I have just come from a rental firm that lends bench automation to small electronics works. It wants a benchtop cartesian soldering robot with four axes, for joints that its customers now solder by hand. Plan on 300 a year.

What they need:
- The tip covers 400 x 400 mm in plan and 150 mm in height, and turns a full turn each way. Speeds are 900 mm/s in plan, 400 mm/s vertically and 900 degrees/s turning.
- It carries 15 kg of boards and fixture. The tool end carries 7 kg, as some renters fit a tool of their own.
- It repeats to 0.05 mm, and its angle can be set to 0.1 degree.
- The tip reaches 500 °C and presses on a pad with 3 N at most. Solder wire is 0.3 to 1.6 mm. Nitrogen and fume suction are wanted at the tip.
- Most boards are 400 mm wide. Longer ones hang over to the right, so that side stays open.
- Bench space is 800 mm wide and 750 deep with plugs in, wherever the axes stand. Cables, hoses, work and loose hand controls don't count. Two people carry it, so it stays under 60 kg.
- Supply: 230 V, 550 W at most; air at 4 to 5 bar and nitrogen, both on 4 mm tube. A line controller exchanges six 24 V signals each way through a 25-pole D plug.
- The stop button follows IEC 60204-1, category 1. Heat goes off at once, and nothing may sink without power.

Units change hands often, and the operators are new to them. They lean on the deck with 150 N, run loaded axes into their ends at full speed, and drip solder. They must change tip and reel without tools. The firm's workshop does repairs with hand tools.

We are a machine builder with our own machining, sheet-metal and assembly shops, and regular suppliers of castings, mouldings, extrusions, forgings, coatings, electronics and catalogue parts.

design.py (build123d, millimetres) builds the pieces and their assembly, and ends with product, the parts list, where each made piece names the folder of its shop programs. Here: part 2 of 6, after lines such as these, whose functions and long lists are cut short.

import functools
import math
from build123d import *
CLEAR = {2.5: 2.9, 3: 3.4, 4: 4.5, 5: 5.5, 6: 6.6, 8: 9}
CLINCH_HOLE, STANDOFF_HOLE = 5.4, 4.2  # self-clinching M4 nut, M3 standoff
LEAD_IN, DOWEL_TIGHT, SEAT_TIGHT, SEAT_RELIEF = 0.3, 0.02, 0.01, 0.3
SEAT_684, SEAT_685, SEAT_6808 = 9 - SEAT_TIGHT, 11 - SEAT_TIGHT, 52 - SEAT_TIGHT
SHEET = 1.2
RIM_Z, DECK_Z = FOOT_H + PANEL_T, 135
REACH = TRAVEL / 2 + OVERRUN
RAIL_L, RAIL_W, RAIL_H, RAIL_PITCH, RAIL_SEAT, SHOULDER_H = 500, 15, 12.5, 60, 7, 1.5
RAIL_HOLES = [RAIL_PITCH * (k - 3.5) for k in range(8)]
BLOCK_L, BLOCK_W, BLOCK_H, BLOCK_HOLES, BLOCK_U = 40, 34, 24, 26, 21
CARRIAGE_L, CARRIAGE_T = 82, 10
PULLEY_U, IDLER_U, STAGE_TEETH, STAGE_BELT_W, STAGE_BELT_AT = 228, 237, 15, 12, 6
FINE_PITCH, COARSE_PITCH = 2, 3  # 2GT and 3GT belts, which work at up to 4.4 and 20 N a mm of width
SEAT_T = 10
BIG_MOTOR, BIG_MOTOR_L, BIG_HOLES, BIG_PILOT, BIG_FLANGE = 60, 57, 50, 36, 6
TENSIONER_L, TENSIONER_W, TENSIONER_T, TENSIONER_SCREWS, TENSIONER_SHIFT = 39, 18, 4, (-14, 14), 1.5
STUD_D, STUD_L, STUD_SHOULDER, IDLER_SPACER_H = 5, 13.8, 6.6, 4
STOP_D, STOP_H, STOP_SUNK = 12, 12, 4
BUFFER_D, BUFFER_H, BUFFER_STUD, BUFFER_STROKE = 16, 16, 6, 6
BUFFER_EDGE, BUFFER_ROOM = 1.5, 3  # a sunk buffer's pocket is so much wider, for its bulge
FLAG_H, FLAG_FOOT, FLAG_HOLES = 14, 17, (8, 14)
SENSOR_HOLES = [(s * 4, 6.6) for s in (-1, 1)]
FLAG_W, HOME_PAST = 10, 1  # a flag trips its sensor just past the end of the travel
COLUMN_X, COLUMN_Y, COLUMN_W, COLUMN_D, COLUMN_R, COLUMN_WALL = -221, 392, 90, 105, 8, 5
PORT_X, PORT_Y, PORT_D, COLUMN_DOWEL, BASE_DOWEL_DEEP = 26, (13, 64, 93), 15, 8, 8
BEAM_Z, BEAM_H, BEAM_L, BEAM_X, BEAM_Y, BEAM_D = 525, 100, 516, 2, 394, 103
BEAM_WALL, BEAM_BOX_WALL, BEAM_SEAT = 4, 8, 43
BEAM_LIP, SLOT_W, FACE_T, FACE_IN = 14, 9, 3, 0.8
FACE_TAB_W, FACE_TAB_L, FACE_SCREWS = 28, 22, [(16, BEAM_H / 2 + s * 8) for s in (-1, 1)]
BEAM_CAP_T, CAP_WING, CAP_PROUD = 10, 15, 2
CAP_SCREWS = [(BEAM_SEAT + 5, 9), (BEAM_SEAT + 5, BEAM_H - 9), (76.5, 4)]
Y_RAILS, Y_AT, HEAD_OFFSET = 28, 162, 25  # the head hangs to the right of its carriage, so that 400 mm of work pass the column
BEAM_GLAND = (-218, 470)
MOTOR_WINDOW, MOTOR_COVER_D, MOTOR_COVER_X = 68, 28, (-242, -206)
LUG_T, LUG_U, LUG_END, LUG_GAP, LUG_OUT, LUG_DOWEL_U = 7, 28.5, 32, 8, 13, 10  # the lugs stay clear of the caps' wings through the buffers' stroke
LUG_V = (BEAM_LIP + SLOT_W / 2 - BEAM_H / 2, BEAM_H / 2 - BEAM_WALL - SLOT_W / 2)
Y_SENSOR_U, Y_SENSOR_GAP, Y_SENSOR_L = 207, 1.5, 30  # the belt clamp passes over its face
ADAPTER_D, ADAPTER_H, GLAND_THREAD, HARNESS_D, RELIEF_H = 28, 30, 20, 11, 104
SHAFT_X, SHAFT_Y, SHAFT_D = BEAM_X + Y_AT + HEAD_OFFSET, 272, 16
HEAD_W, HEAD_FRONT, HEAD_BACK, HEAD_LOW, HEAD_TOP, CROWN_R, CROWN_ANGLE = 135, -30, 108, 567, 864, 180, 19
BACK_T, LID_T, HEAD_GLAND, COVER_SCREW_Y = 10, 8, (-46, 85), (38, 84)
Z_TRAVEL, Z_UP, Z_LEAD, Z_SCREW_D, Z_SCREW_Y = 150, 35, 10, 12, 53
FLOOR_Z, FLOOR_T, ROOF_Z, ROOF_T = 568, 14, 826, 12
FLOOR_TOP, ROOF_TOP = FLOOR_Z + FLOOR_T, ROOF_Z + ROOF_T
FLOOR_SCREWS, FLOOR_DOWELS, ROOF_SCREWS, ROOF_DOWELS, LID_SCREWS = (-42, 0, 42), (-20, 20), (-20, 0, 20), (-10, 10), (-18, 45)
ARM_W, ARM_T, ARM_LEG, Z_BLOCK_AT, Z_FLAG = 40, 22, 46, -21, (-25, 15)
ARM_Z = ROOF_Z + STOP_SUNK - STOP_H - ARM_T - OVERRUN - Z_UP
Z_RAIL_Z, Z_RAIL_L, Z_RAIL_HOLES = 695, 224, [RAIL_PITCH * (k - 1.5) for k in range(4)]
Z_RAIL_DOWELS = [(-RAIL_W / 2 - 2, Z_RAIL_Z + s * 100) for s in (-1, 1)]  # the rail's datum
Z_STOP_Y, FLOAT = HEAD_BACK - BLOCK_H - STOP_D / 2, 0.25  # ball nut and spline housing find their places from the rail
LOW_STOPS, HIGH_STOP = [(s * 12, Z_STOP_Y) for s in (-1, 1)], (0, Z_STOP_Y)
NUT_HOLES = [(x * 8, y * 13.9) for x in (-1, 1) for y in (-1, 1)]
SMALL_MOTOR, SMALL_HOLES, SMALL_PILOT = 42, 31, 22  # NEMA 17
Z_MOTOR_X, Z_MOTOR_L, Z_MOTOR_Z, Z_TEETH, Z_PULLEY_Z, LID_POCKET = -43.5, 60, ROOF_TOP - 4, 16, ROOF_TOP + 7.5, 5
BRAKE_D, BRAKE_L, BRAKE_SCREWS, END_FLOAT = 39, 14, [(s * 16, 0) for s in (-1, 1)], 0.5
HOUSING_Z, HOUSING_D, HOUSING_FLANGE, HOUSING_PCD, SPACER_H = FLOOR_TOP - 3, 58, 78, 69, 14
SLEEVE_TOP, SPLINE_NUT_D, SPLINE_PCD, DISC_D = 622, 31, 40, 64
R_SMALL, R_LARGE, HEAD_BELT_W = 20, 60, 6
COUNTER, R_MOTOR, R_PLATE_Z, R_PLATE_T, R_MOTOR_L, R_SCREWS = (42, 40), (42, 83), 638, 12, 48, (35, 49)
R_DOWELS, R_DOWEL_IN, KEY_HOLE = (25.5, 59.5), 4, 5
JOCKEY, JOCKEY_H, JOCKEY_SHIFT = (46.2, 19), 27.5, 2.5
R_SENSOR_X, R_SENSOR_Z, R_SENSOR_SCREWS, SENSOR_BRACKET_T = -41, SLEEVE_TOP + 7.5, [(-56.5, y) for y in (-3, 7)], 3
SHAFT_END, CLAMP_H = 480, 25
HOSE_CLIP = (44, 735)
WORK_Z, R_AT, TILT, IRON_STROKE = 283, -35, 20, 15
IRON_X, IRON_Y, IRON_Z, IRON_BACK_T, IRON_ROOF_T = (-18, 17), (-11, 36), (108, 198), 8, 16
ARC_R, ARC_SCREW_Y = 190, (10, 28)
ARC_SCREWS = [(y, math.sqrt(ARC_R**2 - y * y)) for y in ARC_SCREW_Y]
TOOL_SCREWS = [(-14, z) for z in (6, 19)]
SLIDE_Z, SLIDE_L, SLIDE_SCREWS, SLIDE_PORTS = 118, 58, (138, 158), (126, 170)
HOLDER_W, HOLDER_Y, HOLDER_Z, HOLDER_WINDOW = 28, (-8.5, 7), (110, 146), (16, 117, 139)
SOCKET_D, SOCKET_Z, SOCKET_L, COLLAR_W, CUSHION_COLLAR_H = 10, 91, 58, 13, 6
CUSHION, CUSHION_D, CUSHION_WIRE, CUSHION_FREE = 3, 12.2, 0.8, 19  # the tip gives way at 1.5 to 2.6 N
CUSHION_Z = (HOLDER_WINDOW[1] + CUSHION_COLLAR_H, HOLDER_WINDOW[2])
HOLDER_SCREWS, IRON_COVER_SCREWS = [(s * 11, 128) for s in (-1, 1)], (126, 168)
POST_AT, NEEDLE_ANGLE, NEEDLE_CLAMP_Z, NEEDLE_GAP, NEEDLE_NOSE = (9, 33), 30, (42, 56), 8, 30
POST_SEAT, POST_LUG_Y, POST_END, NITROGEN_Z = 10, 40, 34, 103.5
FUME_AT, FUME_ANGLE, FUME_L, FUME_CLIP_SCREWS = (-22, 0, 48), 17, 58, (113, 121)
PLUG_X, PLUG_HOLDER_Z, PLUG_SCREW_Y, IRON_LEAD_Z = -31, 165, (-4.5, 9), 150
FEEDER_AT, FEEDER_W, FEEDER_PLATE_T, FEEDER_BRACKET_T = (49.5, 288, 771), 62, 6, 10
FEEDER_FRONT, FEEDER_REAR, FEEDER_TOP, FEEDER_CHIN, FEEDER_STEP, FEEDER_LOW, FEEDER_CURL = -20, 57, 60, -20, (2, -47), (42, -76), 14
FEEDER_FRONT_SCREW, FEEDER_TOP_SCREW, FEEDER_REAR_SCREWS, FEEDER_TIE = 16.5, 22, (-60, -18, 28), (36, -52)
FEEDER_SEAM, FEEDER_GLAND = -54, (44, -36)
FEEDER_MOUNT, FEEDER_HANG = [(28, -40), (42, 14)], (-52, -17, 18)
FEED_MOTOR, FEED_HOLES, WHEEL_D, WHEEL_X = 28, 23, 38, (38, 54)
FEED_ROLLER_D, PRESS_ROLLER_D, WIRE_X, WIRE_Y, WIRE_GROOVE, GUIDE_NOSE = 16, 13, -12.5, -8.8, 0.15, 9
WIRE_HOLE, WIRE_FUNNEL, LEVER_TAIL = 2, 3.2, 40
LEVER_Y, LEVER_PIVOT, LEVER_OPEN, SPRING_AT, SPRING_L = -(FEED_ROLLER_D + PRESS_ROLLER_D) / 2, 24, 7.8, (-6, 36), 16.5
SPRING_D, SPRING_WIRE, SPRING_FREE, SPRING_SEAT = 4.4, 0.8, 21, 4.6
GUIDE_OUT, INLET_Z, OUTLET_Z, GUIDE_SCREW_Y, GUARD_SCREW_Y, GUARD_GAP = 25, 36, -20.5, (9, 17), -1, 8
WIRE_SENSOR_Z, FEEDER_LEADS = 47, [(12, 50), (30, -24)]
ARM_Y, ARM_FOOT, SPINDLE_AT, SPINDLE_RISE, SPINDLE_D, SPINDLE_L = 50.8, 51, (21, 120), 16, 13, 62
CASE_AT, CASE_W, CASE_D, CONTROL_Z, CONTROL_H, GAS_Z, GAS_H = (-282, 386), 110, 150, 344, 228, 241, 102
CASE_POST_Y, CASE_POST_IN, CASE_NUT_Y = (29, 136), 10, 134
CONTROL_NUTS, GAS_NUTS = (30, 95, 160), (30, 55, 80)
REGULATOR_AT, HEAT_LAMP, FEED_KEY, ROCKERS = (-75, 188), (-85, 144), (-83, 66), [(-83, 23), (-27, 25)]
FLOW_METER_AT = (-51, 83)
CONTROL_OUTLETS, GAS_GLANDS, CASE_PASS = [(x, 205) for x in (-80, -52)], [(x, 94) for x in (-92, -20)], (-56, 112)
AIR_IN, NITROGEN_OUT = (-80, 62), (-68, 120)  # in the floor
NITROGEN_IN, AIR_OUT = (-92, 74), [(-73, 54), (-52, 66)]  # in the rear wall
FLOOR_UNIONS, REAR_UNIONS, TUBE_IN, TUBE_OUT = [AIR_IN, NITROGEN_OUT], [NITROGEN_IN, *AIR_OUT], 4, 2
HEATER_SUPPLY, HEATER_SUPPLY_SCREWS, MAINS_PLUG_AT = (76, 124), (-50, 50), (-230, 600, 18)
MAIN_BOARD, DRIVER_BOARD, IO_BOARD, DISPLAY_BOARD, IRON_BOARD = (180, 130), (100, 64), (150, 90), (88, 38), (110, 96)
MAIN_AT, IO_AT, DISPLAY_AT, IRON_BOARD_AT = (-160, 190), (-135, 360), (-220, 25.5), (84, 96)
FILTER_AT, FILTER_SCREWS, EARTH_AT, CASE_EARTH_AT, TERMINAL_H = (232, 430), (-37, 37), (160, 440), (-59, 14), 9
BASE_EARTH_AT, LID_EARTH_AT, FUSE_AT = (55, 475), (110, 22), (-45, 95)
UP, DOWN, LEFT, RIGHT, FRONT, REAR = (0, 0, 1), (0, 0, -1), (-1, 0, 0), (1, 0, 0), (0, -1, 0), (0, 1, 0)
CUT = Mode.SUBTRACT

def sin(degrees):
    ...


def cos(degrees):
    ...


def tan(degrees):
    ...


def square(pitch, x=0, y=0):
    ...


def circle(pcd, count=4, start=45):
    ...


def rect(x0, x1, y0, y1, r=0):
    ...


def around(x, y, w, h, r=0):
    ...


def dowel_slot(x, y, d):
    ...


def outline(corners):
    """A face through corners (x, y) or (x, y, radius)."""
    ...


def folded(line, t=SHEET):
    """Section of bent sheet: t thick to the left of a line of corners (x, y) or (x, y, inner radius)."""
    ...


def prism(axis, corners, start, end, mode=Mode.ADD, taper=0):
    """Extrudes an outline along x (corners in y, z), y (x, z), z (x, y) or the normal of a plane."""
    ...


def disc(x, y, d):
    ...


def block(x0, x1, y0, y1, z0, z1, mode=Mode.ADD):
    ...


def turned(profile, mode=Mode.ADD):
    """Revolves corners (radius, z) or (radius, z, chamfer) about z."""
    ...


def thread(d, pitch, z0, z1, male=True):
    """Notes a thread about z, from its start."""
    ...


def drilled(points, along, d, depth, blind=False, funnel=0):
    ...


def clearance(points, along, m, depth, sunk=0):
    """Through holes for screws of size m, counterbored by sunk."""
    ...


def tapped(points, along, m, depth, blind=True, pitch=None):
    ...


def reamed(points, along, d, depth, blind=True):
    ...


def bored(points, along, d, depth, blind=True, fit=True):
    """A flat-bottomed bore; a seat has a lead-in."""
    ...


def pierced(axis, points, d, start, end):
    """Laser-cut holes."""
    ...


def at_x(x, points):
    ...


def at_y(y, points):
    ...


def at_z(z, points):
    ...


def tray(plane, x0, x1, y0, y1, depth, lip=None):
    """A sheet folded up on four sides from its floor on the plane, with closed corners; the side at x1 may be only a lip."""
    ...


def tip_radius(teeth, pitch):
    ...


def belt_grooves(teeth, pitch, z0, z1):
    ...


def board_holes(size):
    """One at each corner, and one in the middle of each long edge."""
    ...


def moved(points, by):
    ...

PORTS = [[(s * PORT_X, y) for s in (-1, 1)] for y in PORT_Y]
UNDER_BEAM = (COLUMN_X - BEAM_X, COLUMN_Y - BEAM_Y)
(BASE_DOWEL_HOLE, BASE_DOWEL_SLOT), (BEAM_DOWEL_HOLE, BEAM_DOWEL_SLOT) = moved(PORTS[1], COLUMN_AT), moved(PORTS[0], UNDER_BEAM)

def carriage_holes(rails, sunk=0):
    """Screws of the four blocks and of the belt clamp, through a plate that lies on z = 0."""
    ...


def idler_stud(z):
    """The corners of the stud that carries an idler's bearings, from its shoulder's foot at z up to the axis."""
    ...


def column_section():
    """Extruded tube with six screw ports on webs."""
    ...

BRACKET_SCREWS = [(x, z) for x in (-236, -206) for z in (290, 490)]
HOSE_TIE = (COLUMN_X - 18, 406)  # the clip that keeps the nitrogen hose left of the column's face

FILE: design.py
def make_column():
    h = BEAM_Z - DECK_Z
    with BuildPart() as column:
        prism("z", column_section(), 0, h)
        tapped(at_z(0, PORTS[0] + PORTS[2]), UP, 8, 20)
        tapped(at_z(h, PORTS[1] + PORTS[2]), DOWN, 8, 20)
        reamed(at_z(0, PORTS[1]), UP, COLUMN_DOWEL - DOWEL_TIGHT, 12)
        reamed(at_z(h, PORTS[0]), DOWN, COLUMN_DOWEL - DOWEL_TIGHT, 12)
        tapped([(x - COLUMN_X, COLUMN_D, z - DECK_Z) for x, z in BRACKET_SCREWS], FRONT, 5, COLUMN_WALL, blind=False)
        tapped([(0, COLUMN_D, HOSE_TIE[1] - DECK_Z)], FRONT, 4, COLUMN_WALL, blind=False)
    return column.part


def beam_section():
    """Extruded section (y from its face, z from its underside): an open bay for the rails and a closed box."""
    web, top = BEAM_SEAT - SHOULDER_H, BEAM_H - BEAM_WALL
    with BuildSketch() as section:
        add(outline([(0, 0, 1), (BEAM_D, 0, 3), (BEAM_D, BEAM_H, 3), (0, BEAM_H, 1), (0, top, 0.5), (web, top, 2), (web, BEAM_WALL, 2), (BEAM_WALL, BEAM_WALL, 2), (BEAM_WALL, BEAM_LIP, 0.5), (0, BEAM_LIP, 0.5)]))
        add(outline(rect(BEAM_SEAT + SEAT_T, BEAM_D - BEAM_WALL, BEAM_BOX_WALL, BEAM_H - BEAM_BOX_WALL, 0.5)), mode=CUT)
    return section.sketch.face()


def make_beam():
    l, mid, seat = BEAM_L / 2, BEAM_H / 2, Y_RAILS + RAIL_W / 2
    on_web = lambda points: [(u, BEAM_SEAT, mid + v) for u, v in points]
    bolts = moved(PORTS[1] + PORTS[2], UNDER_BEAM)
    with BuildPart() as beam:
        prism("x", beam_section(), -l, l)
        prism("y", rect(-l, l, mid - seat, mid + seat), BEAM_SEAT - SHOULDER_H, BEAM_SEAT, CUT)
        tapped(on_web([(u, s * Y_RAILS) for u in RAIL_HOLES for s in (-1, 1)] + square(BIG_HOLES, -PULLEY_U) + [(IDLER_U + u, 0) for u in TENSIONER_SCREWS]), REAR, 4, SEAT_T, blind=False)
        bored(on_web([(-PULLEY_U, 0)]), REAR, BIG_PILOT, SEAT_T, blind=False)
        tapped(on_web([(Y_SENSOR_U, 0)]), REAR, 8, SEAT_T, blind=False, pitch=1)
        # Window for the motor, and the screws of its cover
        prism("y", rect(-l - 20, -l + MOTOR_WINDOW - 2, mid - MOTOR_WINDOW / 2, mid + MOTOR_WINDOW / 2, 8), BEAM_D - BEAM_WALL, BEAM_D, CUT)
        tapped([(x - BEAM_X, BEAM_D, z) for x in MOTOR_COVER_X for z in (4, BEAM_H - 4)], FRONT, 3, 6)
        # Column seat: four M8 with holes above them for the key, a hole and a slot for its dowels, and the cable way
        clearance(at_z(0, bolts), UP, 8, BEAM_BOX_WALL)
        drilled(at_z(BEAM_H, bolts), DOWN, 14, BEAM_BOX_WALL)
        reamed([(*BEAM_DOWEL_HOLE, 0)], UP, COLUMN_DOWEL, BEAM_WALL, blind=False)
        prism("z", dowel_slot(*BEAM_DOWEL_SLOT, COLUMN_DOWEL), 0, BEAM_WALL, CUT)
        prism("z", around(UNDER_BEAM[0] + 28, UNDER_BEAM[1] + sum(PORT_Y[1:]) / 2, 22, 13, 3), 0, BEAM_BOX_WALL, CUT)
        tapped([(BEAM_GLAND[0] - BEAM_X, BEAM_GLAND[1] - BEAM_Y, BEAM_H)], DOWN, GLAND_THREAD, BEAM_BOX_WALL, blind=False, pitch=1.5)
        for s in (-1, 1):
            tapped(at_x(s * l, CAP_SCREWS), (-s, 0, 0), 4, 10)
    return beam.part


FACE_Z = (BEAM_LIP + SLOT_W, BEAM_H - BEAM_WALL - SLOT_W)
Y_BUFFERS = [(BEAM_SEAT - BLOCK_H - BUFFER_D / 2 + BUFFER_EDGE, BEAM_H / 2 + s * Y_RAILS) for s in (-1, 1)]
Y_BUFFER_SUNK = REACH + CARRIAGE_L / 2 + BUFFER_H - BEAM_L / 2


def beam_cap(s):
    """Cap for the end at s; its wing wraps the beam's face. It carries two buffers and an end of the face cover."""
    with BuildPart() as cap:
        prism("z", [(0, 0), (-s * CAP_WING, 0), (-s * CAP_WING, -CAP_PROUD), (s * BEAM_CAP_T, -CAP_PROUD, COLUMN_R), (s * BEAM_CAP_T, BEAM_D, COLUMN_R), (0, BEAM_D)], 0, BEAM_H)
        clearance(at_x(s * BEAM_CAP_T, CAP_SCREWS), (-s, 0, 0), 4, BEAM_CAP_T)
        clearance(at_x(s * BEAM_CAP_T, FACE_SCREWS), (-s, 0, 0), 3, BEAM_CAP_T)
        bored(at_x(0, Y_BUFFERS), (s, 0, 0), BUFFER_D + BUFFER_ROOM, Y_BUFFER_SUNK, fit=False)
        tapped(at_x(s * BEAM_CAP_T, Y_BUFFERS), (-s, 0, 0), 4, BEAM_CAP_T - Y_BUFFER_SUNK, blind=False)
    return cap.part


def make_left_cap():
    return beam_cap(-1)


def make_right_cap():
    return beam_cap(1)


def make_face_cover():
    """In the beam's frame; a tab at each end, behind the cap's wing, is screwed to the cap."""
    l, mid, deep = BEAM_L / 2, BEAM_H / 2, FACE_IN + FACE_TAB_L
    with BuildPart() as cover:
        prism("y", rect(3 * FACE_T - l, l - 3 * FACE_T, *FACE_Z), FACE_IN, FACE_IN + FACE_T)
        prism("z", folded([(-l, deep), (-l, FACE_IN), (l, FACE_IN), (l, deep)], FACE_T), mid - FACE_TAB_W / 2, mid + FACE_TAB_W / 2)
        for s in (-1, 1):
            tapped(at_x(s * l, FACE_SCREWS), (-s, 0, 0), 3, FACE_T, blind=False)
    return cover.part


def make_motor_cover():
    """Box over the Y motor, on two feet."""
    w, h, d = MOTOR_WINDOW / 2, MOTOR_WINDOW / 2 + 2, MOTOR_COVER_D
    with BuildPart() as cover:
        tray(Plane.XY, -w, w, -h, h, d - 2 * SHEET - 1)
        prism("x", folded([(-BEAM_H / 2, d - SHEET), (-h, d - SHEET), (-h, 0), (h, 0), (h, d - SHEET), (BEAM_H / 2, d - SHEET)]), -w + 2 * SHEET, w - 2 * SHEET)
        pierced("z", [(i * (MOTOR_COVER_X[1] - MOTOR_COVER_X[0]) / 2, j * (BEAM_H / 2 - 4)) for i in (-1, 1) for j in (-1, 1)], CLEAR[3], d - SHEET, d)
    return cover.part


def make_carriage():
    """Its lugs reach the head through the two slots."""
    l, top = CARRIAGE_L / 2, CARRIAGE_T + LUG_OUT
    with BuildPart() as carriage:
        prism("z", rect(-l, l, -Y_RAILS - BLOCK_W / 2, LUG_V[1] + LUG_T / 2), 0, CARRIAGE_T)
        for v in LUG_V:
            for u0, u1 in ((-LUG_END, -BLOCK_U - LUG_GAP / 2), (LUG_GAP / 2 - BLOCK_U, BLOCK_U - LUG_GAP / 2), (BLOCK_U + LUG_GAP / 2, LUG_END)):
                block(u0, u1, v - LUG_T / 2, v + LUG_T / 2, CARRIAGE_T, top)
        carriage_holes(Y_RAILS)
        tapped([(u, v, top) for u in (-LUG_U, LUG_U) for v in LUG_V], DOWN, 4, 12)
        reamed([(s * LUG_DOWEL_U, LUG_V[0], top) for s in (-1, 1)], DOWN, 4 - DOWEL_TIGHT, 6)
    return carriage.part


def make_gland_adapter():
    r, t = ADAPTER_D / 2, GLAND_THREAD / 2
    with BuildPart() as adapter:
        turned([(7, -8, 0.5), (t, -8, 1), (t, -2.5), (t - 1.1, -2.5), (t - 1.1, 0), (r, 0), (r, ADAPTER_H, 0.5), (7, ADAPTER_H)])
        thread(GLAND_THREAD, 1.5, -8, -2.5)
        tapped([(0, 0, ADAPTER_H)], DOWN, GLAND_THREAD, 13, pitch=1.5)
    return adapter.part


def head_plan(inset=0.0):
    """The head from above, with its crowned front."""
    w, front = HEAD_W / 2 - inset, HEAD_FRONT + inset * tan(45 - CROWN_ANGLE / 2)
    return [(-w, HEAD_BACK), (-w, front, 2), (0, front - w * tan(CROWN_ANGLE), CROWN_R), (w, front, 2), (w, HEAD_BACK)]


def cover_screw_holes(z):
    for s in (-1, 1):
        tapped([(s * (HEAD_W / 2 - SHEET), y, z) for y in COVER_SCREW_Y], (-s, 0, 0), 3, 6)


COVER_SCREW_Z = (FLOOR_Z + FLOOR_T / 2, HEAD_TOP - LID_T / 2)
Z_SENSOR_Z = ARM_Z + Z_UP + HOME_PAST + Z_FLAG[1] + FLAG_W / 2
LUG_Z = [BEAM_Z + BEAM_H / 2 + v for v in LUG_V]
LUG_SCREWS, LUG_DOWELS = [(s * LUG_U - HEAD_OFFSET, z) for s in (-1, 1) for z in LUG_Z], [(s * LUG_DOWEL_U - HEAD_OFFSET, LUG_Z[0]) for s in (-1, 1)]


def make_head_cover():
    with BuildPart() as cover:
        line = [(x, min(y, HEAD_BACK - 0.3), *r) for x, y, *r in head_plan()]
        prism("z", folded(line), 0, HEAD_TOP - HEAD_LOW)
        pierced("x", [(y, z - HEAD_LOW) for y in COVER_SCREW_Y for z in COVER_SCREW_Z], CLEAR[3], -HEAD_W, HEAD_W)
    return cover.part


def make_back_plate():
    """From the middle of its lower front edge."""
    w = HEAD_W / 2
    face, rear = (lambda points: [(x, 0, z - BEAM_Z) for x, z in points]), (lambda points: [(x, BACK_T, z - BEAM_Z) for x, z in points])
    with BuildPart() as plate:
        prism("y", [(-w, 0, 6), (w, 0, 6), (w, HEAD_TOP - BEAM_Z), (-w, HEAD_TOP - BEAM_Z)], 0, BACK_T)
        clearance(face(LUG_SCREWS), REAR, 4, BACK_T, sunk=4.5)
        drilled(rear(LUG_DOWELS), FRONT, 4.1, 7, blind=True)
        tapped(face([(0, Z_RAIL_Z + z) for z in Z_RAIL_HOLES]), REAR, 4, BACK_T, blind=False)
        tapped(face([(Z_FLAG[0] + x, Z_SENSOR_Z + y) for x, y in SENSOR_HOLES]), REAR, 3, BACK_T, blind=False)
        tapped(face([(HOSE_CLIP[0], HOSE_CLIP[1] - 18)]), REAR, 4, BACK_T, blind=False)
        clearance(rear([(x, COVER_SCREW_Z[0]) for x in FLOOR_SCREWS]), FRONT, 5, BACK_T, sunk=5.5)
        clearance(rear([(x, ROOF_Z + ROOF_T / 2) for x in ROOF_SCREWS] + [(x, R_PLATE_Z + R_PLATE_T / 2) for x in R_SCREWS]), FRONT, 4, BACK_T, sunk=4.5)
        clearance(rear([(x, COVER_SCREW_Z[1]) for x in LID_SCREWS]), FRONT, 3, BACK_T)
        drilled(face([(x, COVER_SCREW_Z[0]) for x in FLOOR_DOWELS]), REAR, 4.1, 7, blind=True)
        for (hole_x, slot_x), z in ((ROOF_DOWELS, ROOF_Z + ROOF_T / 2), (R_DOWELS, R_PLATE_Z + R_PLATE_T / 2)):
            reamed(face([(hole_x, z)]), REAR, 4, BACK_T, blind=False)
            prism("y", dowel_slot(slot_x, z - BEAM_Z, 4), 0, BACK_T, CUT)
        reamed(face(Z_RAIL_DOWELS), REAR, 4 - DOWEL_TIGHT, BACK_T, blind=False)
        tapped([(-w, BACK_T / 2, FEEDER_AT[2] + z - BEAM_Z) for z in FEEDER_HANG], RIGHT, 4, 12)
    return plate.part


def make_floor_plate():
    with BuildPart() as plate:
        prism("z", head_plan(SHEET), 0, FLOOR_T)
        bored([(0, 0, FLOOR_T)], DOWN, HOUSING_D + 2 * FLOAT, FLOOR_TOP - HOUSING_Z + SEAT_RELIEF, fit=False)  # the housing seats on its flange alone
        bored([(0, 0, FLOOR_T)], DOWN, 49, 8.5, fit=False)
        bored([(0, 0, FLOOR_T)], DOWN, 24, FLOOR_T, blind=False)  # wiper 16 x 24
        for (x, y), depth in (((0, Z_SCREW_Y), 5 + 2 * END_FLOAT), (COUNTER, 5)):  # 696, a push fit; the ball screw's floats in its bore
            bored([(x, y, FLOOR_T)], DOWN, 15, depth)
            bored([(x, y, FLOOR_T)], DOWN, 12, 7, fit=False)
        prism("z", around(*JOCKEY, CLEAR[4] + 2 * JOCKEY_SHIFT, CLEAR[4], CLEAR[4] / 2), 0, FLOOR_T, CUT)
        bored(at_z(FLOOR_T, LOW_STOPS), DOWN, STOP_D + BUFFER_ROOM, STOP_SUNK, fit=False)
        tapped(at_z(FLOOR_T - STOP_SUNK, LOW_STOPS), DOWN, 4, FLOOR_T - STOP_SUNK, blind=False)
        tapped(at_z(FLOOR_T, circle(HOUSING_PCD)), DOWN, 4, 10)
        tapped(at_z(FLOOR_T, R_SENSOR_SCREWS + moved(BRAKE_SCREWS, (0, Z_SCREW_Y))), DOWN, 3, 7)
        drilled(at_z(FLOOR_T, square(SMALL_HOLES, *R_MOTOR)), DOWN, KEY_HOLE, FLOOR_T)  # a straight driver reaches the R motor's screws
        tapped([(x, HEAD_BACK, FLOOR_T / 2) for x in FLOOR_SCREWS], FRONT, 5, 13)
        reamed([(x, HEAD_BACK, FLOOR_T / 2) for x in FLOOR_DOWELS], FRONT, 4 - DOWEL_TIGHT, 6)
        cover_screw_holes(FLOOR_T / 2)
    return plate.part


def motor_slots(x, y, along_x, z0, z1):
    """Slots that let a 42 mm motor slide 1 mm each way to tension its belt."""
    for (px, py), d in [((x, y), SMALL_PILOT + 0.4)] + [(p, CLEAR[3]) for p in square(SMALL_HOLES, x, y)]:
        prism("z", around(px, py, d + 2 * along_x, d + 2 * (not along_x), d / 2), z0, z1, CUT)


ROOF_RETAINER_SCREWS, ARM_RETAINER_SCREWS = [(0, s * 13) for s in (-1, 1)], square(29)


def make_roof_plate():
    left = -HEAD_W / 2 + 2
    with BuildPart() as plate:
        prism("z", [(left, 28, 3), (28, 28, 8), (28, HEAD_BACK), (left, HEAD_BACK)], 0, ROOF_T)
        prism("z", rect(left - 10, Z_MOTOR_X + SMALL_MOTOR / 2 + 2, 10, Z_SCREW_Y + SMALL_MOTOR / 2 + 1, 4), 0, Z_MOTOR_Z - ROOF_Z, CUT)
        motor_slots(Z_MOTOR_X, Z_SCREW_Y, True, 0, ROOF_T)
        bored([(0, Z_SCREW_Y, ROOF_T)], DOWN, 16, 10)  # two 688
        bored([(0, Z_SCREW_Y, ROOF_T)], DOWN, 13, ROOF_T, blind=False, fit=False)
        bored([(HEAD_GLAND[0], HEAD_GLAND[1] + 4, ROOF_T)], DOWN, 24, ROOF_T, blind=False, fit=False)
        bored([(*HIGH_STOP, 0)], UP, STOP_D + BUFFER_ROOM, STOP_SUNK, fit=False)
        tapped([(*HIGH_STOP, STOP_SUNK)], UP, 4, ROOF_T - STOP_SUNK, blind=False)
        tapped(at_z(ROOF_T, moved(ROOF_RETAINER_SCREWS, (0, Z_SCREW_Y))), DOWN, 3, 7.5)
        tapped([(x, HEAD_BACK, ROOF_T / 2) for x in ROOF_SCREWS], FRONT, 4, 12)
        reamed([(x, HEAD_BACK, ROOF_T / 2) for x in ROOF_DOWELS], FRONT, 4 - DOWEL_TIGHT, 6)
    return plate.part


def make_head_lid():
    with BuildPart() as lid:
        prism("z", head_plan(SHEET), 0, LID_T)
        prism("z", rect(Z_MOTOR_X - 12, 12, Z_SCREW_Y - 12, Z_SCREW_Y + 12, 10), 0, LID_POCKET, CUT)  # room for the Z belt
        tapped([(*HEAD_GLAND, LID_T)], DOWN, GLAND_THREAD, LID_T, blind=False, pitch=1.5)
        tapped([(x, HEAD_BACK, LID_T / 2) for x in LID_SCREWS], FRONT, 3, 7)
        cover_screw_holes(LID_T / 2)
    return lid.part


def make_r_plate():
    with BuildPart() as plate:
        prism("z", [(ARM_W / 2 + 1, COUNTER[1] - 13, 8), (64, COUNTER[1] - 13, 8), (64, HEAD_BACK), (ARM_W / 2 + 1, HEAD_BACK)], 0, R_PLATE_T)
        motor_slots(*R_MOTOR, False, 0, R_PLATE_T)
        bored([(*COUNTER, 0)], UP, 15, 5 + END_FLOAT)  # 696, a push fit; it floats in its bore
        bored([(*COUNTER, 0)], UP, 12, 7, fit=False)
        tapped([(x, HEAD_BACK, R_PLATE_T / 2) for x in R_SCREWS], FRONT, 4, 8)
        reamed([(x, HEAD_BACK, R_PLATE_T / 2) for x in R_DOWELS], FRONT, 4 - DOWEL_TIGHT, R_DOWEL_IN)
    return plate.part


Z_BLOCK_SCREWS = square(BLOCK_HOLES, 0, Z_BLOCK_AT)


def make_slider():
    """From the shaft's axis on the underside of its arm."""
    w, back = ARM_W / 2, HEAD_BACK - BLOCK_H
    with BuildPart() as slider:
        prism("x", [(-w, 0), (back - 8, 0), (back - 8, -ARM_LEG), (back, -ARM_LEG), (back, ARM_T), (-w, ARM_T)], -w, w)
        bored([(0, 0, ARM_T)], DOWN, 28, 16)  # two 6001
        bored([(0, 0, ARM_T)], DOWN, 22, ARM_T, blind=False, fit=False)
        bored([(0, Z_SCREW_Y, ARM_T)], DOWN, 24 + 2 * FLOAT, ARM_T, blind=False, fit=False)  # ball nut
        tapped(at_z(ARM_T, ARM_RETAINER_SCREWS), DOWN, 3, 7.5)
        tapped(at_z(0, moved(NUT_HOLES, (0, Z_SCREW_Y))), UP, 3, 7)
        clearance(at_y(back, Z_BLOCK_SCREWS), FRONT, 4, 8)
        tapped([(Z_FLAG[0] + x, back, Z_FLAG[1]) for x in FLAG_HOLES], FRONT, 3, 6)
    return slider.part


def make_shaft_retainer():
    with BuildPart() as retainer:
        prism("z", around(0, 0, ARM_W - 2, ARM_W - 2, 4), 0, 1.5)
        pierced("z", [(0, 0)], 23, 0, 1.5)
        pierced("z", ARM_RETAINER_SCREWS, CLEAR[3], 0, 1.5)
    return retainer.part


def make_screw_retainer():
    with BuildPart() as retainer:
        prism("z", around(0, 0, 22, 36, 8), 0, 1.5)
        pierced("z", [(0, 0)], 13, 0, 1.5)
        pierced("z", ROOF_RETAINER_SCREWS, CLEAR[3], 0, 1.5)
    return retainer.part


BEARING_STACK, HOUSING_FLAT = 14 + SPACER_H, Z_SCREW_Y - BRAKE_D / 2 - 1


def make_spline_housing():
    """Two 6808 bearings and their spacer go in from below; a flat on the flange clears the brake."""
    r, f, pilot, seat = HOUSING_D / 2, HOUSING_FLANGE / 2, FLOOR_TOP - HOUSING_Z, SEAT_6808 / 2
    with BuildPart() as housing:
        turned([(seat, 0, 0.5), (r - 0.02, 0, LEAD_IN), (r - 0.02, pilot), (f, pilot), (f, pilot + 6, 0.5), (r, pilot + 6), (r, BEARING_STACK + 2, 0.5), (23.5, BEARING_STACK + 2), (23.5, BEARING_STACK), (seat, BEARING_STACK)])
        block(-f, f, HOUSING_FLAT, f, pilot, pilot + 6, CUT)
        clearance(at_z(pilot + 6, circle(HOUSING_PCD)), DOWN, 4, 6)
    return housing.part


def make_bearing_spacer():
    with BuildPart() as spacer:
        turned([(23.5, 0), (25.95, 0, LEAD_IN), (25.95, SPACER_H, LEAD_IN), (23.5, SPACER_H)])
    return spacer.part


SLEEVE_H, SLEEVE_TEETH_H = SLEEVE_TOP - HOUSING_Z, 7


def make_spline_sleeve():
    """Holds the spline nut; its head is the 60-tooth 3GT pulley."""
    r, bore = tip_radius(R_LARGE, COARSE_PITCH), SPLINE_NUT_D / 2 + 0.01
    with BuildPart() as sleeve:
        turned([(bore, -4.5), (20, -4.5, 0.7), (20, -1), (19.2, -1), (19.2, 1), (20, 1), (20, BEARING_STACK), (21.5, BEARING_STACK), (21.5, BEARING_STACK + 3),
                (30, BEARING_STACK + 3), (30, SLEEVE_H - SLEEVE_TEETH_H), (r, SLEEVE_H - SLEEVE_TEETH_H), (r, SLEEVE_H), (bore, SLEEVE_H, 0.5)])
        thread(40, 1, -4.5, -1)
        belt_grooves(R_LARGE, COARSE_PITCH, SLEEVE_H - SLEEVE_TEETH_H, SLEEVE_H)
        tapped(at_z(SLEEVE_H, circle(SPLINE_PCD)), DOWN, 4, 9.2)
    return sleeve.part


COUNTER_FLAT, COUNTER_PULLEYS = (24, 52), (SLEEVE_TOP - 13, SLEEVE_TOP + 1)


def make_countershaft():
    l = R_PLATE_Z - FLOOR_TOP
    with BuildPart() as shaft:
        turned([(0, -5), (3, -5, LEAD_IN), (3, 0), (4, 0, 0.2), (4, l, 0.2), (3, l), (3, l + 5, LEAD_IN), (0, l + 5)])
        block(3.5, 5, -5, 5, *COUNTER_FLAT, CUT)
    return shaft.part


def make_jockey_post():
    """Slides in the floor plate's slot and presses an idler on the back of the sleeve's belt."""
    with BuildPart() as post:
        turned([(0, 0), (5, 0, LEAD_IN), (5, JOCKEY_H - 1, LEAD_IN), *idler_stud(JOCKEY_H - 1)])
        tapped([(0, 0, 0)], UP, 4, 8)
        tapped([(0, 0, JOCKEY_H + STUD_L)], DOWN, 3, 6.2)
    return post.part


def make_home_disc():
    with BuildPart() as home:
        prism("z", disc(0, 0, DISC_D), 0, 1)
        prism("z", around(-DISC_D / 2, 0, 11, 3), 0, 1, CUT)
        pierced("z", [(0, 0)], 20, 0, 1)
        pierced("z", circle(SPLINE_PCD), CLEAR[4], 0, 1)
    return home.part


def make_sensor_bracket():
    h = R_SENSOR_Z - FLOOR_TOP
    with BuildPart() as bracket:
        prism("y", folded([(-22, 0), (0, 0), (0, h + 10)], SENSOR_BRACKET_T), -8, 12)
        pierced("z", [(x - R_SENSOR_X, y) for x, y in R_SENSOR_SCREWS], CLEAR[3], 0, SENSOR_BRACKET_T)
        tapped([(0, y, h + x) for x, y in SENSOR_HOLES], LEFT, 3, SENSOR_BRACKET_T, blind=False)
    return bracket.part


# ---------------------------------------------------------------- iron unit

CLAMP_SLIT, CLAMP_SCREW_Y, CLAMP_REAR = 1.5, 15, 24


def make_tool_clamp(slit=True):
    """Split clamp for the 16 h7 shaft; a set screw on the shaft's flat fixes its angle."""
    with BuildPart() as clamp:
        prism("z", rect(IRON_X[0], 14, -20, CLAMP_REAR, 3), 0, CLAMP_H)
        bored([(0, 0, CLAMP_H)], DOWN, SHAFT_D, CLAMP_H, blind=False)
        clearance([(14, CLAMP_SCREW_Y, CLAMP_H / 2)], LEFT, 5, 14, sunk=5)
        tapped([(IRON_X[0], CLAMP_SCREW_Y, CLAMP_H / 2)], RIGHT, 5, -IRON_X[0], blind=False)
        if slit:
            block(-CLAMP_SLIT / 2, CLAMP_SLIT / 2, 0, CLAMP_REAR, 0, CLAMP_H, CUT)
        tapped([(0, -20, CLAMP_H / 2)], REAR, 4, 13, blind=False)
        tapped(at_x(IRON_X[0], TOOL_SCREWS), RIGHT, 4, 11)
        tapped([(-9, CLAMP_REAR, 4.5)], FRONT, 4, 8)
    return clamp.part


def make_tilt_plate():
    """From the work point; the arc slot is centred there, so the tip stays put as the iron tilts."""
    polar = lambda r, a: (-r * sin(a), r * cos(a))
    top, first, last = SHAFT_END + CLAMP_H - WORK_Z, 7, 21
    with BuildPart() as plate:
        prism("x", [(*polar(ARC_R - 9, last + 3), 5), (*polar(ARC_R - 7.5, 13), 60), (-4, ARC_R - 9, 5), (-4, top, 3), (-24, top, 3), (-30, ARC_R + 14, 8), (*polar(ARC_R + 9, last + 3), 5)], -6, 0)
        with BuildSketch(Plane.YZ):
            SlotArc(Edge.make_three_point_arc(*(polar(ARC_R, a) for a in (first, (first + last) / 2, last))), CLEAR[4])
        extrude(amount=-6, mode=CUT)
        clearance([(-6, y, SHAFT_END - WORK_Z + z) for y, z in TOOL_SCREWS], RIGHT, 4, 6)
    return plate.part


IRON_BACK = IRON_Y[1] - IRON_BACK_T
IRON_SIDE_SCREWS, IRON_TOP_SCREW = [(IRON_BACK + IRON_BACK_T / 2, z) for z in IRON_COVER_SCREWS], (12, IRON_Z[1] - IRON_ROOF_T / 2)


def make_iron_base():
    (x0, x1), (y0, y1), (z0, z1) = IRON_X, IRON_Y, IRON_Z
    with BuildPart() as base:
        prism("x", [(IRON_BACK, z0), (POST_LUG_Y, z0), (POST_LUG_Y, z0 + POST_SEAT), (y1, z0 + POST_SEAT + 4, 5.5), (y1, z1, 3), (y0 + 1.5, z1, 3), (y0 + 1.5, z1 - IRON_ROOF_T), (IRON_BACK, z1 - IRON_ROOF_T, 5.5)], x0, x1)
        tapped(at_x(x0, ARC_SCREWS), RIGHT, 4, 11)
        for x, way in ((x0, RIGHT), (x1, LEFT)):
            tapped(at_x(x, IRON_SIDE_SCREWS), way, 3, 6)
        tapped(at_x(x1, [IRON_TOP_SCREW]), LEFT, 3, 6)
        clearance([(0, y1, z) for z in SLIDE_SCREWS], FRONT, 4, IRON_BACK_T)
        drilled([(0, y1 + 1, z) for z in SLIDE_PORTS], FRONT, 9, IRON_BACK_T + 1)
        reamed([(*POST_AT, z0)], UP, 6, POST_SEAT + 0.5)
        tapped([(POST_AT[0], POST_LUG_Y, z0 + POST_SEAT / 2)], FRONT, 3, POST_LUG_Y - POST_AT[1] - 2, blind=False)
    return base.part


def make_iron_cover():
    (x0, x1), (y0, y1) = (IRON_X[0] - SHEET, IRON_X[1] + SHEET), IRON_Y
    with BuildPart() as cover:
        prism("z", folded([(x0, y0 - SHEET), (x1, y0 - SHEET), (x1, y1)]), *IRON_Z)
        block(x0 - 1, IRON_X[0] + 0.3, y0 - 5, y0 + 1, IRON_Z[1] - 23, IRON_Z[1] + 1, CUT)  # room for the tilt plate
        pierced("x", [*IRON_SIDE_SCREWS, IRON_TOP_SCREW], CLEAR[3], 0, x1)
        prism("y", around(4, 142, 4, 12, 2), y0 - SHEET, y0, CUT)  # shows the stroke
    return cover.part

def make_iron_side():
    x0, x1 = IRON_X[0] - SHEET, IRON_X[0]
    with BuildPart() as side:
        prism("x", rect(IRON_Y[0] + 0.2, IRON_Y[1], IRON_Z[0], IRON_Z[1] - 23, 1), x0, x1)
        pierced("x", IRON_SIDE_SCREWS + [(0, z) for z in FUME_CLIP_SCREWS] + [(y, PLUG_HOLDER_Z) for y in PLUG_SCREW_Y], CLEAR[3], x0, x1)
        pierced("x", [(0, IRON_LEAD_Z)], 7, x0, x1)
    return side.part


def make_iron_holder():
    """The cartridge's socket slides in its two lands; the cushion spring and its collar lie in the window between them."""
    (y0, y1), (z0, z1), (w, low, high) = HOLDER_Y, HOLDER_Z, HOLDER_WINDOW
    with BuildPart() as holder:
        prism("y", rect(-HOLDER_W / 2, HOLDER_W / 2, z0, z1, 1), y0, y1)
        prism("y", rect(-w / 2, w / 2, low, high, 1.5), y0, y1, CUT)
        reamed([(0, 0, z0)], UP, SOCKET_D + 0.03, z1 - z0, blind=False)  # the coat closes it to size
        clearance(at_y(y0, HOLDER_SCREWS), REAR, 3, y1 - y0)
    return holder.part


def make_cushion_collar():
    """Seat of the cushion spring; its back runs on the slide's table and keeps the socket from turning."""
    with BuildPart() as collar:
        prism("z", rect(-COLLAR_W / 2, COLLAR_W / 2, HOLDER_Y[0] - 1, HOLDER_Y[1] - 0.1, 1), 0, CUSHION_COLLAR_H)
        reamed([(0, 0, CUSHION_COLLAR_H)], DOWN, SOCKET_D, CUSHION_COLLAR_H, blind=False)
        tapped([(0, HOLDER_Y[0] - 1, CUSHION_COLLAR_H / 2)], REAR, 3, 5, blind=False)
    return collar.part


def make_cushion_spring():
    """At its fitted length."""
    with BuildPart() as spring:
        turned(rect(CUSHION_D / 2 - CUSHION_WIRE, CUSHION_D / 2, 0, CUSHION_Z[1] - CUSHION_Z[0]))
    return spring.part


def make_cartridge_nut():
    with BuildPart() as nut:
        turned([(3.2, 0), (6, 0), (9, 3), (9, 15, 0.5), (4.5, 15), (4.5, 3), (3.2, 3)])
        tapped([(0, 0, 15)], DOWN, 10, 9, pitch=1, blind=False)
    return nut.part


def make_needle_post():
    """A washer at its end keeps the loosened clamp on."""
    l = IRON_Z[0] - POST_END
    with BuildPart() as post:
        turned([(0, -l), (3, -l, 0.5), (3, POST_SEAT, 0.5), (0, POST_SEAT)])
        tapped([(0, 0, -l)], UP, 3, 6.2)
    return post.part


def on_needle(s, side=0.0):
    """The point s along the needle and side below it, as (y, z) of the iron."""
    return s * sin(NEEDLE_ANGLE) + side * cos(NEEDLE_ANGLE), s * cos(NEEDLE_ANGLE) - side * sin(NEEDLE_ANGLE)


NEEDLE_FACE, NEEDLE_GRIP = 46, 55


def make_needle_clamp():
    z0, z1 = NEEDLE_CLAMP_Z
    with BuildPart() as clamp:
        prism("x", [on_needle(NEEDLE_FACE, -6), on_needle(NEEDLE_FACE, 5), (39, on_needle(NEEDLE_FACE, 5)[1]), (39, z1), (24, z1)], -7, 17)
        drilled([(0, *on_needle(NEEDLE_FACE))], (0, *on_needle(1)), 5.1, 26)
        drilled([(*POST_AT, z1)], DOWN, 6.1, z1 - on_needle(NEEDLE_FACE, 5)[1])
        tapped([(17, POST_AT[1], (z0 + z1) / 2)], LEFT, 3, 6, blind=False)
        tapped([(-7, *on_needle(NEEDLE_GRIP))], RIGHT, 3, 5.5, blind=False)
    return clamp.part


def make_needle_holder():
    """From the work point; the needle screws into its nose, and the feed tube into its tail."""
    with BuildPart() as holder:
        turned([(1.25, NEEDLE_NOSE), (2.2, NEEDLE_NOSE), (2.5, NEEDLE_NOSE + 4), (2.5, 72, LEAD_IN), (1.25, 72)])
        tapped([(0, 0, NEEDLE_NOSE)], UP, 3, 6)
        tapped([(0, 0, 72)], DOWN, 3, 8)
    return holder.part


def make_fume_tube():
    with BuildPart() as tube:
        turned([(4, 0), (5, 0), (5, FUME_L), (4, FUME_L)])
    return tube.part


def on_fume(s, side=0.0):
    """The point s along the fume tube and side to its right, as (x, z) of the iron."""
    return FUME_AT[0] - s * sin(FUME_ANGLE) + side * cos(FUME_ANGLE), FUME_AT[2] + s * cos(FUME_ANGLE) + side * sin(FUME_ANGLE)


FUME_GRIP = (43, 53)


def make_fume_clip():
    wall, (low, high) = IRON_X[0] - SHEET, FUME_GRIP
    with BuildPart() as clip:
        prism("y", [on_fume(low, -8), on_fume(low, 9), (wall, 100), (wall, 126), (wall - 9, 126), (*on_fume(high, 9.5), 3.5), on_fume(high, -8)], -8, 8)
        reamed([(on_fume(low)[0], 0, on_fume(low)[1])], (-sin(FUME_ANGLE), 0, cos(FUME_ANGLE)), 10, high - low, blind=False)
        tapped([(on_fume(low + 5)[0], -8, on_fume(low + 5)[1])], REAR, 3, 4, blind=False)
        tapped([(wall, 0, z) for z in FUME_CLIP_SCREWS], LEFT, 3, 5.5)
    return clip.part


def make_plug_holder():
    wall = IRON_X[0] - SHEET
    with BuildPart() as holder:
        prism("z", [(wall, -9), (wall, 13), (PLUG_X - 8, 13, 8), (PLUG_X - 8, -9, 6)], PLUG_HOLDER_Z - 6, PLUG_HOLDER_Z + 6)
        reamed([(PLUG_X, 0, PLUG_HOLDER_Z + 6)], DOWN, 9, 12, blind=False)
        tapped([(wall, y, PLUG_HOLDER_Z) for y in PLUG_SCREW_Y], LEFT, 3, 5.5)
        tapped([(PLUG_X - 8, 0, PLUG_HOLDER_Z)], RIGHT, 3, 4.5, blind=False)
    return holder.part


# ---------------------------------------------------------------- feeder


def feeder_side(x0):
    """A side plate inside the three covers, with the holes that both sides share."""
    t, x, (step_y, step_z), (low_y, low_z) = SHEET, x0 + FEEDER_PLATE_T / 2, FEEDER_STEP, FEEDER_LOW
    front, rear, top, chin = FEEDER_FRONT + t, FEEDER_REAR - t, FEEDER_TOP - t, FEEDER_CHIN + t
    prism("x", [(front, top, 2), (front, chin, FEEDER_CURL + 0.5), (step_y + t + 0.3, chin, 1.6), (step_y + t + 0.3, step_z + t, 2), (low_y + t / 2, low_z + t + 0.3, 2), (rear, low_z + t + 0.3, 2), (rear, top)], x0, x0 + FEEDER_PLATE_T)
    tapped([(x, front, FEEDER_FRONT_SCREW)], REAR, 3, 6)
    tapped([(x, FEEDER_TOP_SCREW, top)], DOWN, 3, 6)
    tapped([(x, rear, z) for z in FEEDER_REAR_SCREWS], FRONT, 3, 6)
    clearance([(x0, ARM_Y, ARM_FOOT)], RIGHT, 4, FEEDER_PLATE_T)


def make_feeder_left_plate():
    t = FEEDER_PLATE_T
    with BuildPart() as plate:
        feeder_side(0)
        bored([(0, 0, 0)], RIGHT, SMALL_PILOT, t, blind=False)
        clearance(at_x(0, square(FEED_HOLES)), RIGHT, 2.5, t)
        clearance(at_x(0, [FEEDER_TIE]), RIGHT, 3, t)
        tapped([(0, LEVER_Y, LEVER_PIVOT)], RIGHT, 4, t, blind=False)
        tapped([(0, y, z) for y in GUIDE_SCREW_Y for z in (INLET_Z, OUTLET_Z)] + [(0, WIRE_Y + x, WIRE_SENSOR_Z + y) for x, y in SENSOR_HOLES], RIGHT, 3, t, blind=False)
        drilled(at_x(0, FEEDER_LEADS), RIGHT, 6, t)
    return plate.part


def make_feeder_right_plate():
    with BuildPart() as plate:
        feeder_side(0)
        clearance(at_x(FEEDER_PLATE_T, [FEEDER_TIE]), LEFT, 3, FEEDER_PLATE_T, sunk=2.5)
        tapped(at_x(0, FEEDER_MOUNT), RIGHT, 4, FEEDER_PLATE_T, blind=False)
    return plate.part


HANG_Y = SHAFT_Y + HEAD_BACK + BACK_T / 2 - FEEDER_AT[1]


def make_feeder_bracket():
    t = FEEDER_BRACKET_T
    with BuildPart() as bracket:
        prism("x", rect(FEEDER_STEP[0] + 12, HANG_Y + BACK_T / 2, -63, 29, 3), 0, t)
        clearance(at_x(t, FEEDER_MOUNT), LEFT, 4, t, sunk=5)
        clearance([(0, HANG_Y, z) for z in FEEDER_HANG], RIGHT, 4, t)
    return bracket.part


def make_feeder_cover():
    sides = (FEEDER_PLATE_T / 2, FEEDER_W - FEEDER_PLATE_T / 2)
    with BuildPart() as cover:
        prism("x", folded([(FEEDER_REAR, FEEDER_TOP), (FEEDER_FRONT, FEEDER_TOP), (FEEDER_FRONT, FEEDER_CHIN, FEEDER_CURL), (FEEDER_STEP[0] - 0.3, FEEDER_CHIN)]), 0, FEEDER_W)
        block(WHEEL_X[0] - 1, WHEEL_X[1] + 1, FEEDER_FRONT - 1, 5, FEEDER_CHIN - 1, 6, CUT)
        block(14, 39.5, ARM_Y - 5.5, FEEDER_REAR + 1, FEEDER_TOP - 2, FEEDER_TOP + 1, CUT)
        prism("y", around(11, 30, 8, 24, 3), FEEDER_FRONT, FEEDER_FRONT + SHEET, CUT)
        pierced("y", [(x, FEEDER_FRONT_SCREW) for x in sides], 3.2, FEEDER_FRONT, FEEDER_FRONT + SHEET)
        prism("y", around(16, 6, 7, 15, 3.5), FEEDER_FRONT, FEEDER_FRONT + SHEET, CUT)
        pierced("z", [(x, FEEDER_TOP_SCREW) for x in sides], 3.2, FEEDER_TOP - SHEET, FEEDER_TOP)
    return cover.part


def make_feeder_pan():
    sides = (FEEDER_PLATE_T / 2, FEEDER_W - FEEDER_PLATE_T / 2)
    with BuildPart() as pan:
        prism("x", folded([(FEEDER_STEP[0], FEEDER_CHIN - 0.3), FEEDER_STEP, FEEDER_LOW, (FEEDER_REAR, FEEDER_LOW[1]), (FEEDER_REAR, FEEDER_SEAM)]), 0, FEEDER_W)
        pierced("y", [(x, FEEDER_REAR_SCREWS[0]) for x in sides], 3.2, FEEDER_REAR - SHEET, FEEDER_REAR)
    return pan.part


def make_feeder_back():
    """With the hole for the gland."""
    sides, y0, y1 = (FEEDER_PLATE_T / 2, FEEDER_W - FEEDER_PLATE_T / 2), FEEDER_REAR - SHEET, FEEDER_REAR
    with BuildPart() as back:
        prism("y", rect(0, FEEDER_W, FEEDER_SEAM + 0.3, FEEDER_TOP - SHEET - 0.3, 1), y0, y1)
        pierced("y", [(x, z) for x in sides for z in FEEDER_REAR_SCREWS[1:]], 3.2, y0, y1)
        pierced("y", [FEEDER_GLAND], 12.2, y0, y1)
    return back.part


def tie_post(length):
    with BuildPart() as post:
        turned([(0, 0), (4, 0, LEAD_IN), (4, length, LEAD_IN), (0, length)])
        tapped([(0, 0, 0)], UP, 3, 8)
        tapped([(0, 0, length)], DOWN, 3, 8)
    return post.part


def make_feeder_tie():
    return tie_post(FEEDER_W - 2 * FEEDER_PLATE_T)


def make_reel_arm():
    t, top, (x, z) = FEEDER_PLATE_T, FEEDER_TOP - SHEET, SPINDLE_AT
    seat = lambda s: (x + s * sin(SPINDLE_RISE), z + s * cos(SPINDLE_RISE))
    with BuildPart() as arm:
        prism("y", [(t, ARM_FOOT - 8), (FEEDER_W - t, ARM_FOOT - 8), (FEEDER_W - t, top), (37.5, top, 1.6), (33, z + 11, 3), (*seat(11), 3), (*seat(-10), 10), (16, top, 1.6), (t, top)], -5, 5)
        tapped([(t, 0, ARM_FOOT)], RIGHT, 4, 11)
        tapped([(FEEDER_W - t, 0, ARM_FOOT)], LEFT, 4, 11)
        tapped([(x, 0, z)], (cos(SPINDLE_RISE), 0, -sin(SPINDLE_RISE)), 6, 15, blind=False)
    return arm.part


def make_reel_spindle():
    r, l = SPINDLE_D / 2, SPINDLE_L
    with BuildPart() as spindle:
        turned([(0, -10), (3, -10, 0.7), (3, -2), (2.3, -2), (2.3, 0), (r, 0, LEAD_IN), (r, l, 0.5), (3.1, l), (3.1, l + 2.5), (4, l + 2.5), (4, l + 12, 0.8), (0, l + 12)])
        thread(6, 1, -10, -2)
        thread(8, 1.25, l + 12, l + 2.5)
    return spindle.part


def make_reel_nut():
    with BuildPart() as nut:
        turned([(0, 0), (8, 0, 0.5), (8, 16, 1), (0, 16)])
        tapped([(0, 0, 0)], UP, 8, 16, blind=False)
    return nut.part


def make_feed_roller():
    """Knurled; from the end of its hub."""
    with BuildPart() as roller:
        turned([(2.5, 0, LEAD_IN), (6.5, 0, LEAD_IN), (6.5, 8.5), (FEED_ROLLER_D / 2, 8.5), (FEED_ROLLER_D / 2, 16, LEAD_IN), (2.5, 16)])
        tapped([(6.5, 0, 4)], LEFT, 3, 5, blind=False)
    return roller.part


def make_press_roller():
    """Its groove guides wire of 0.3 to 1.6 mm."""
    r = PRESS_ROLLER_D / 2
    with BuildPart() as roller:
        turned([(SEAT_684 / 2, -2.5, LEAD_IN), (r, -2.5, 0.2), (r, -0.4), (r - WIRE_GROOVE, -0.4), (r - WIRE_GROOVE, 0.4), (r, 0.4), (r, 6.8, 0.2), (3.5, 6.8), (3.5, 6), (SEAT_684 / 2, 6)])
    return roller.part


def make_press_lever():
    """From its pivot; pushing its tail back opens the rollers."""
    with BuildPart() as lever:
        prism("x", [(-4, -LEVER_PIVOT - 4, 4), (4, -LEVER_PIVOT - 4, 4), (4, 18.5), (-5.5, 18.5, 1.6), (-5.5, LEVER_TAIL, 1), (-9, LEVER_TAIL, 1), (-9, 15.5, 1), (-4, 14, 2)], -9, -3)
        prism("x", rect(-9, -5.5, LEVER_TAIL - 12, LEVER_TAIL, 1), WIRE_X + 2, -9)  # finger pad
        prism("x", disc(0, 0, 7.6), -3, 0)
        prism("x", disc(0, -LEVER_PIVOT, 5.6), WIRE_X + 2, -9)
        reamed([(-9, 0, 0)], RIGHT, 5, 9, blind=False)
        tapped([(WIRE_X + 2, 0, -LEVER_PIVOT)], RIGHT, 3, -WIRE_X - 5, blind=False)
        bored([(SPRING_AT[0], 4, SPRING_AT[1] - LEVER_PIVOT)], FRONT, SPRING_SEAT, 2, fit=False)
    return lever.part


def make_thumbwheel():
    """Knurled; feeds wire by hand."""
    l = WHEEL_X[1] - WHEEL_X[0]
    with BuildPart() as wheel:
        turned([(2.5, 0, LEAD_IN), (WHEEL_D / 2, 0, 1), (WHEEL_D / 2, l, 1), (2.5, l)])
        tapped([(WHEEL_D / 2, 0, l / 2)], LEFT, 3, WHEEL_D / 2 - 1.5, blind=False)
    return wheel.part


def guide_holes(top, depth):
    clearance([(-GUIDE_OUT, y, 0) for y in GUIDE_SCREW_Y], RIGHT, 3, GUIDE_OUT)
    tapped([(-GUIDE_OUT, GUARD_SCREW_Y, 0)], RIGHT, 3, 9)
    drilled([(WIRE_X, WIRE_Y, top)], DOWN, WIRE_HOLE, depth, funnel=WIRE_FUNNEL)  # wire to 1.6


def make_inlet_guide():
    with BuildPart() as guide:
        prism("z", [(0, -8), (0, 22), (-GUIDE_OUT, 22), (-GUIDE_OUT, -13), (-10.5, -13), (-10.5, -8, 1.6)], -6, 6)
        guide_holes(6, 12)
        bored([(SPRING_AT[0], -8, 0)], REAR, SPRING_SEAT, SPRING_L - 4.5, fit=False)
    return guide.part


def make_outlet_guide():
    """Its nose reaches between the rollers, so that thin wire can't buckle."""
    with BuildPart() as guide:
        prism("z", rect(-GUIDE_OUT, 0, -16, 22, 1), -6, 6)
        prism("z", disc(WIRE_X, WIRE_Y, 4), 6, 6 + GUIDE_NOSE)
        guide_holes(6 + GUIDE_NOSE, 6 + GUIDE_NOSE)
        tapped([(WIRE_X, WIRE_Y, -6)], UP, 5, 6)
    return guide.part


def guard(corners):
    with BuildPart() as clear:
        prism("z", corners, 0, 2)
        pierced("z", [(GUARD_SCREW_Y, z) for z in (INLET_Z, OUTLET_Z)], CLEAR[3], 0, 2)
    return clear.part


def make_roller_shield():
    return guard(rect(-18, 4.5, OUTLET_Z - 5, INLET_Z + 5, 3))


def make_feeder_guard():
    return guard(rect(-22, 26, OUTLET_Z - 5, 55, 5))


def make_guard_spacer():
    with BuildPart() as spacer:
        turned([(1.7, 0), (4, 0, LEAD_IN), (4, GUARD_GAP, LEAD_IN), (1.7, GUARD_GAP)])
    return spacer.part


# ---------------------------------------------------------------- controller, nitrogen unit and switch box

CASE_FLOOR = Plane((0, 0, 0), x_dir=UP, z_dir=LEFT)
POST_L = CASE_W - 2 * SHEET


def case_posts(h):
    return [(y, z) for y in CASE_POST_Y for z in (CASE_POST_IN, h - CASE_POST_IN)]


def case_tray(h, depth, nuts, lip=None):
    """The right side with front, rear, top and bottom folded from it."""
    tray(CASE_FLOOR, 0, h, 0, CASE_D, depth, lip)
    pierced("x", case_posts(h), CLEAR[3], -SHEET, 0)
    pierced("x", [(CASE_NUT_Y, z) for z in nuts], CLINCH_HOLE, -SHEET, 0)


def make_control_case():
    with BuildPart() as case:
        case_tray(CONTROL_H, CASE_W - 2 * SHEET - 0.2, CONTROL_NUTS)
        prism("y", around(*REGULATOR_AT, 45, 45), 0, SHEET, CUT)  # DIN 43700, 48 x 48
        prism("y", around(*FEED_KEY, 16, 16), 0, SHEET, CUT)
        for x, z in ROCKERS:
            prism("y", around(x, z, 13, 20), 0, SHEET, CUT)
        pierced("y", [HEAT_LAMP], 7, 0, SHEET)
        pierced("y", CONTROL_OUTLETS, 12.2, CASE_D - SHEET, CASE_D)
        pierced("y", [CASE_EARTH_AT], CLEAR[4], CASE_D - SHEET, CASE_D)  # earth stud, masked in the paint
        pierced("y", [FUSE_AT], 13, CASE_D - SHEET, CASE_D)
        for k in range(10):  # vents
            for z in (50, 140):
                prism("y", around(-92 + 8 * k, z, 3, 50, 1.5), CASE_D - SHEET, CASE_D, CUT)
        pierced("x", [(HEATER_SUPPLY[0], HEATER_SUPPLY[1] + z) for z in HEATER_SUPPLY_SCREWS], CLEAR[3], -SHEET, 0)
        pierced("z", [CASE_PASS], 26, 0, SHEET)
    return case.part


def make_control_lid():
    with BuildPart() as lid:
        prism("z", folded([(8, CASE_D + SHEET), (0, CASE_D + SHEET), (0, -SHEET), (8, -SHEET)]), 0, CONTROL_H)
        pierced("x", case_posts(CONTROL_H), CLEAR[3], 0, SHEET)
        pierced("x", [LID_EARTH_AT], CLEAR[4], 0, SHEET)  # earth stud, masked in the paint
        pierced("x", moved([p[::-1] for p in board_holes(IRON_BOARD)], IRON_BOARD_AT), STANDOFF_HOLE, 0, SHEET)
        for k in range(10):  # warm air leaves here
            prism("x", around(46 + 8 * k, 184, 3, 44, 1.5), 0, SHEET, CUT)
    return lid.part


VALVES_AT, AIR_REGULATOR_AT, AIR_SCREWS, AIR_UNIT_T = (104, 54), (48, 54), (-14, 14), 26
VALVE_PORTS = {"down": (105, AIR_OUT[0][1]), "up": (120, AIR_OUT[1][1]), "gas in": (90, 66), "gas out": (NITROGEN_OUT[1], 42)}
REGULATOR_PORT, METER_PORTS, METER_D, COLLAR_H = -15, (-29, -11), 20, 4


def make_gas_case():
    with BuildPart() as case:
        case_tray(GAS_H, CASE_W - SHEET - 0.1, GAS_NUTS, lip=30)
        prism("y", around(*FLOW_METER_AT, 76, 23), 0, SHEET, CUT)
        pierced("y", REAR_UNIONS, 10.2, CASE_D - SHEET, CASE_D)
        pierced("z", GAS_GLANDS, 12.2, 0, SHEET)
        pierced("z", FLOOR_UNIONS, 10.2, 0, SHEET)
        pierced("x", [(y, z + dz) for y, z in (VALVES_AT, AIR_REGULATOR_AT) for dz in AIR_SCREWS], CLEAR[3], -SHEET, 0)
    return case.part


def make_gas_lid():
    with BuildPart() as lid:
        prism("x", rect(0, CASE_D, 0, GAS_H, 2), 0, SHEET)
        pierced("x", case_posts(GAS_H), CLEAR[3], 0, SHEET)
    return lid.part


def make_case_post():
    return tie_post(POST_L)
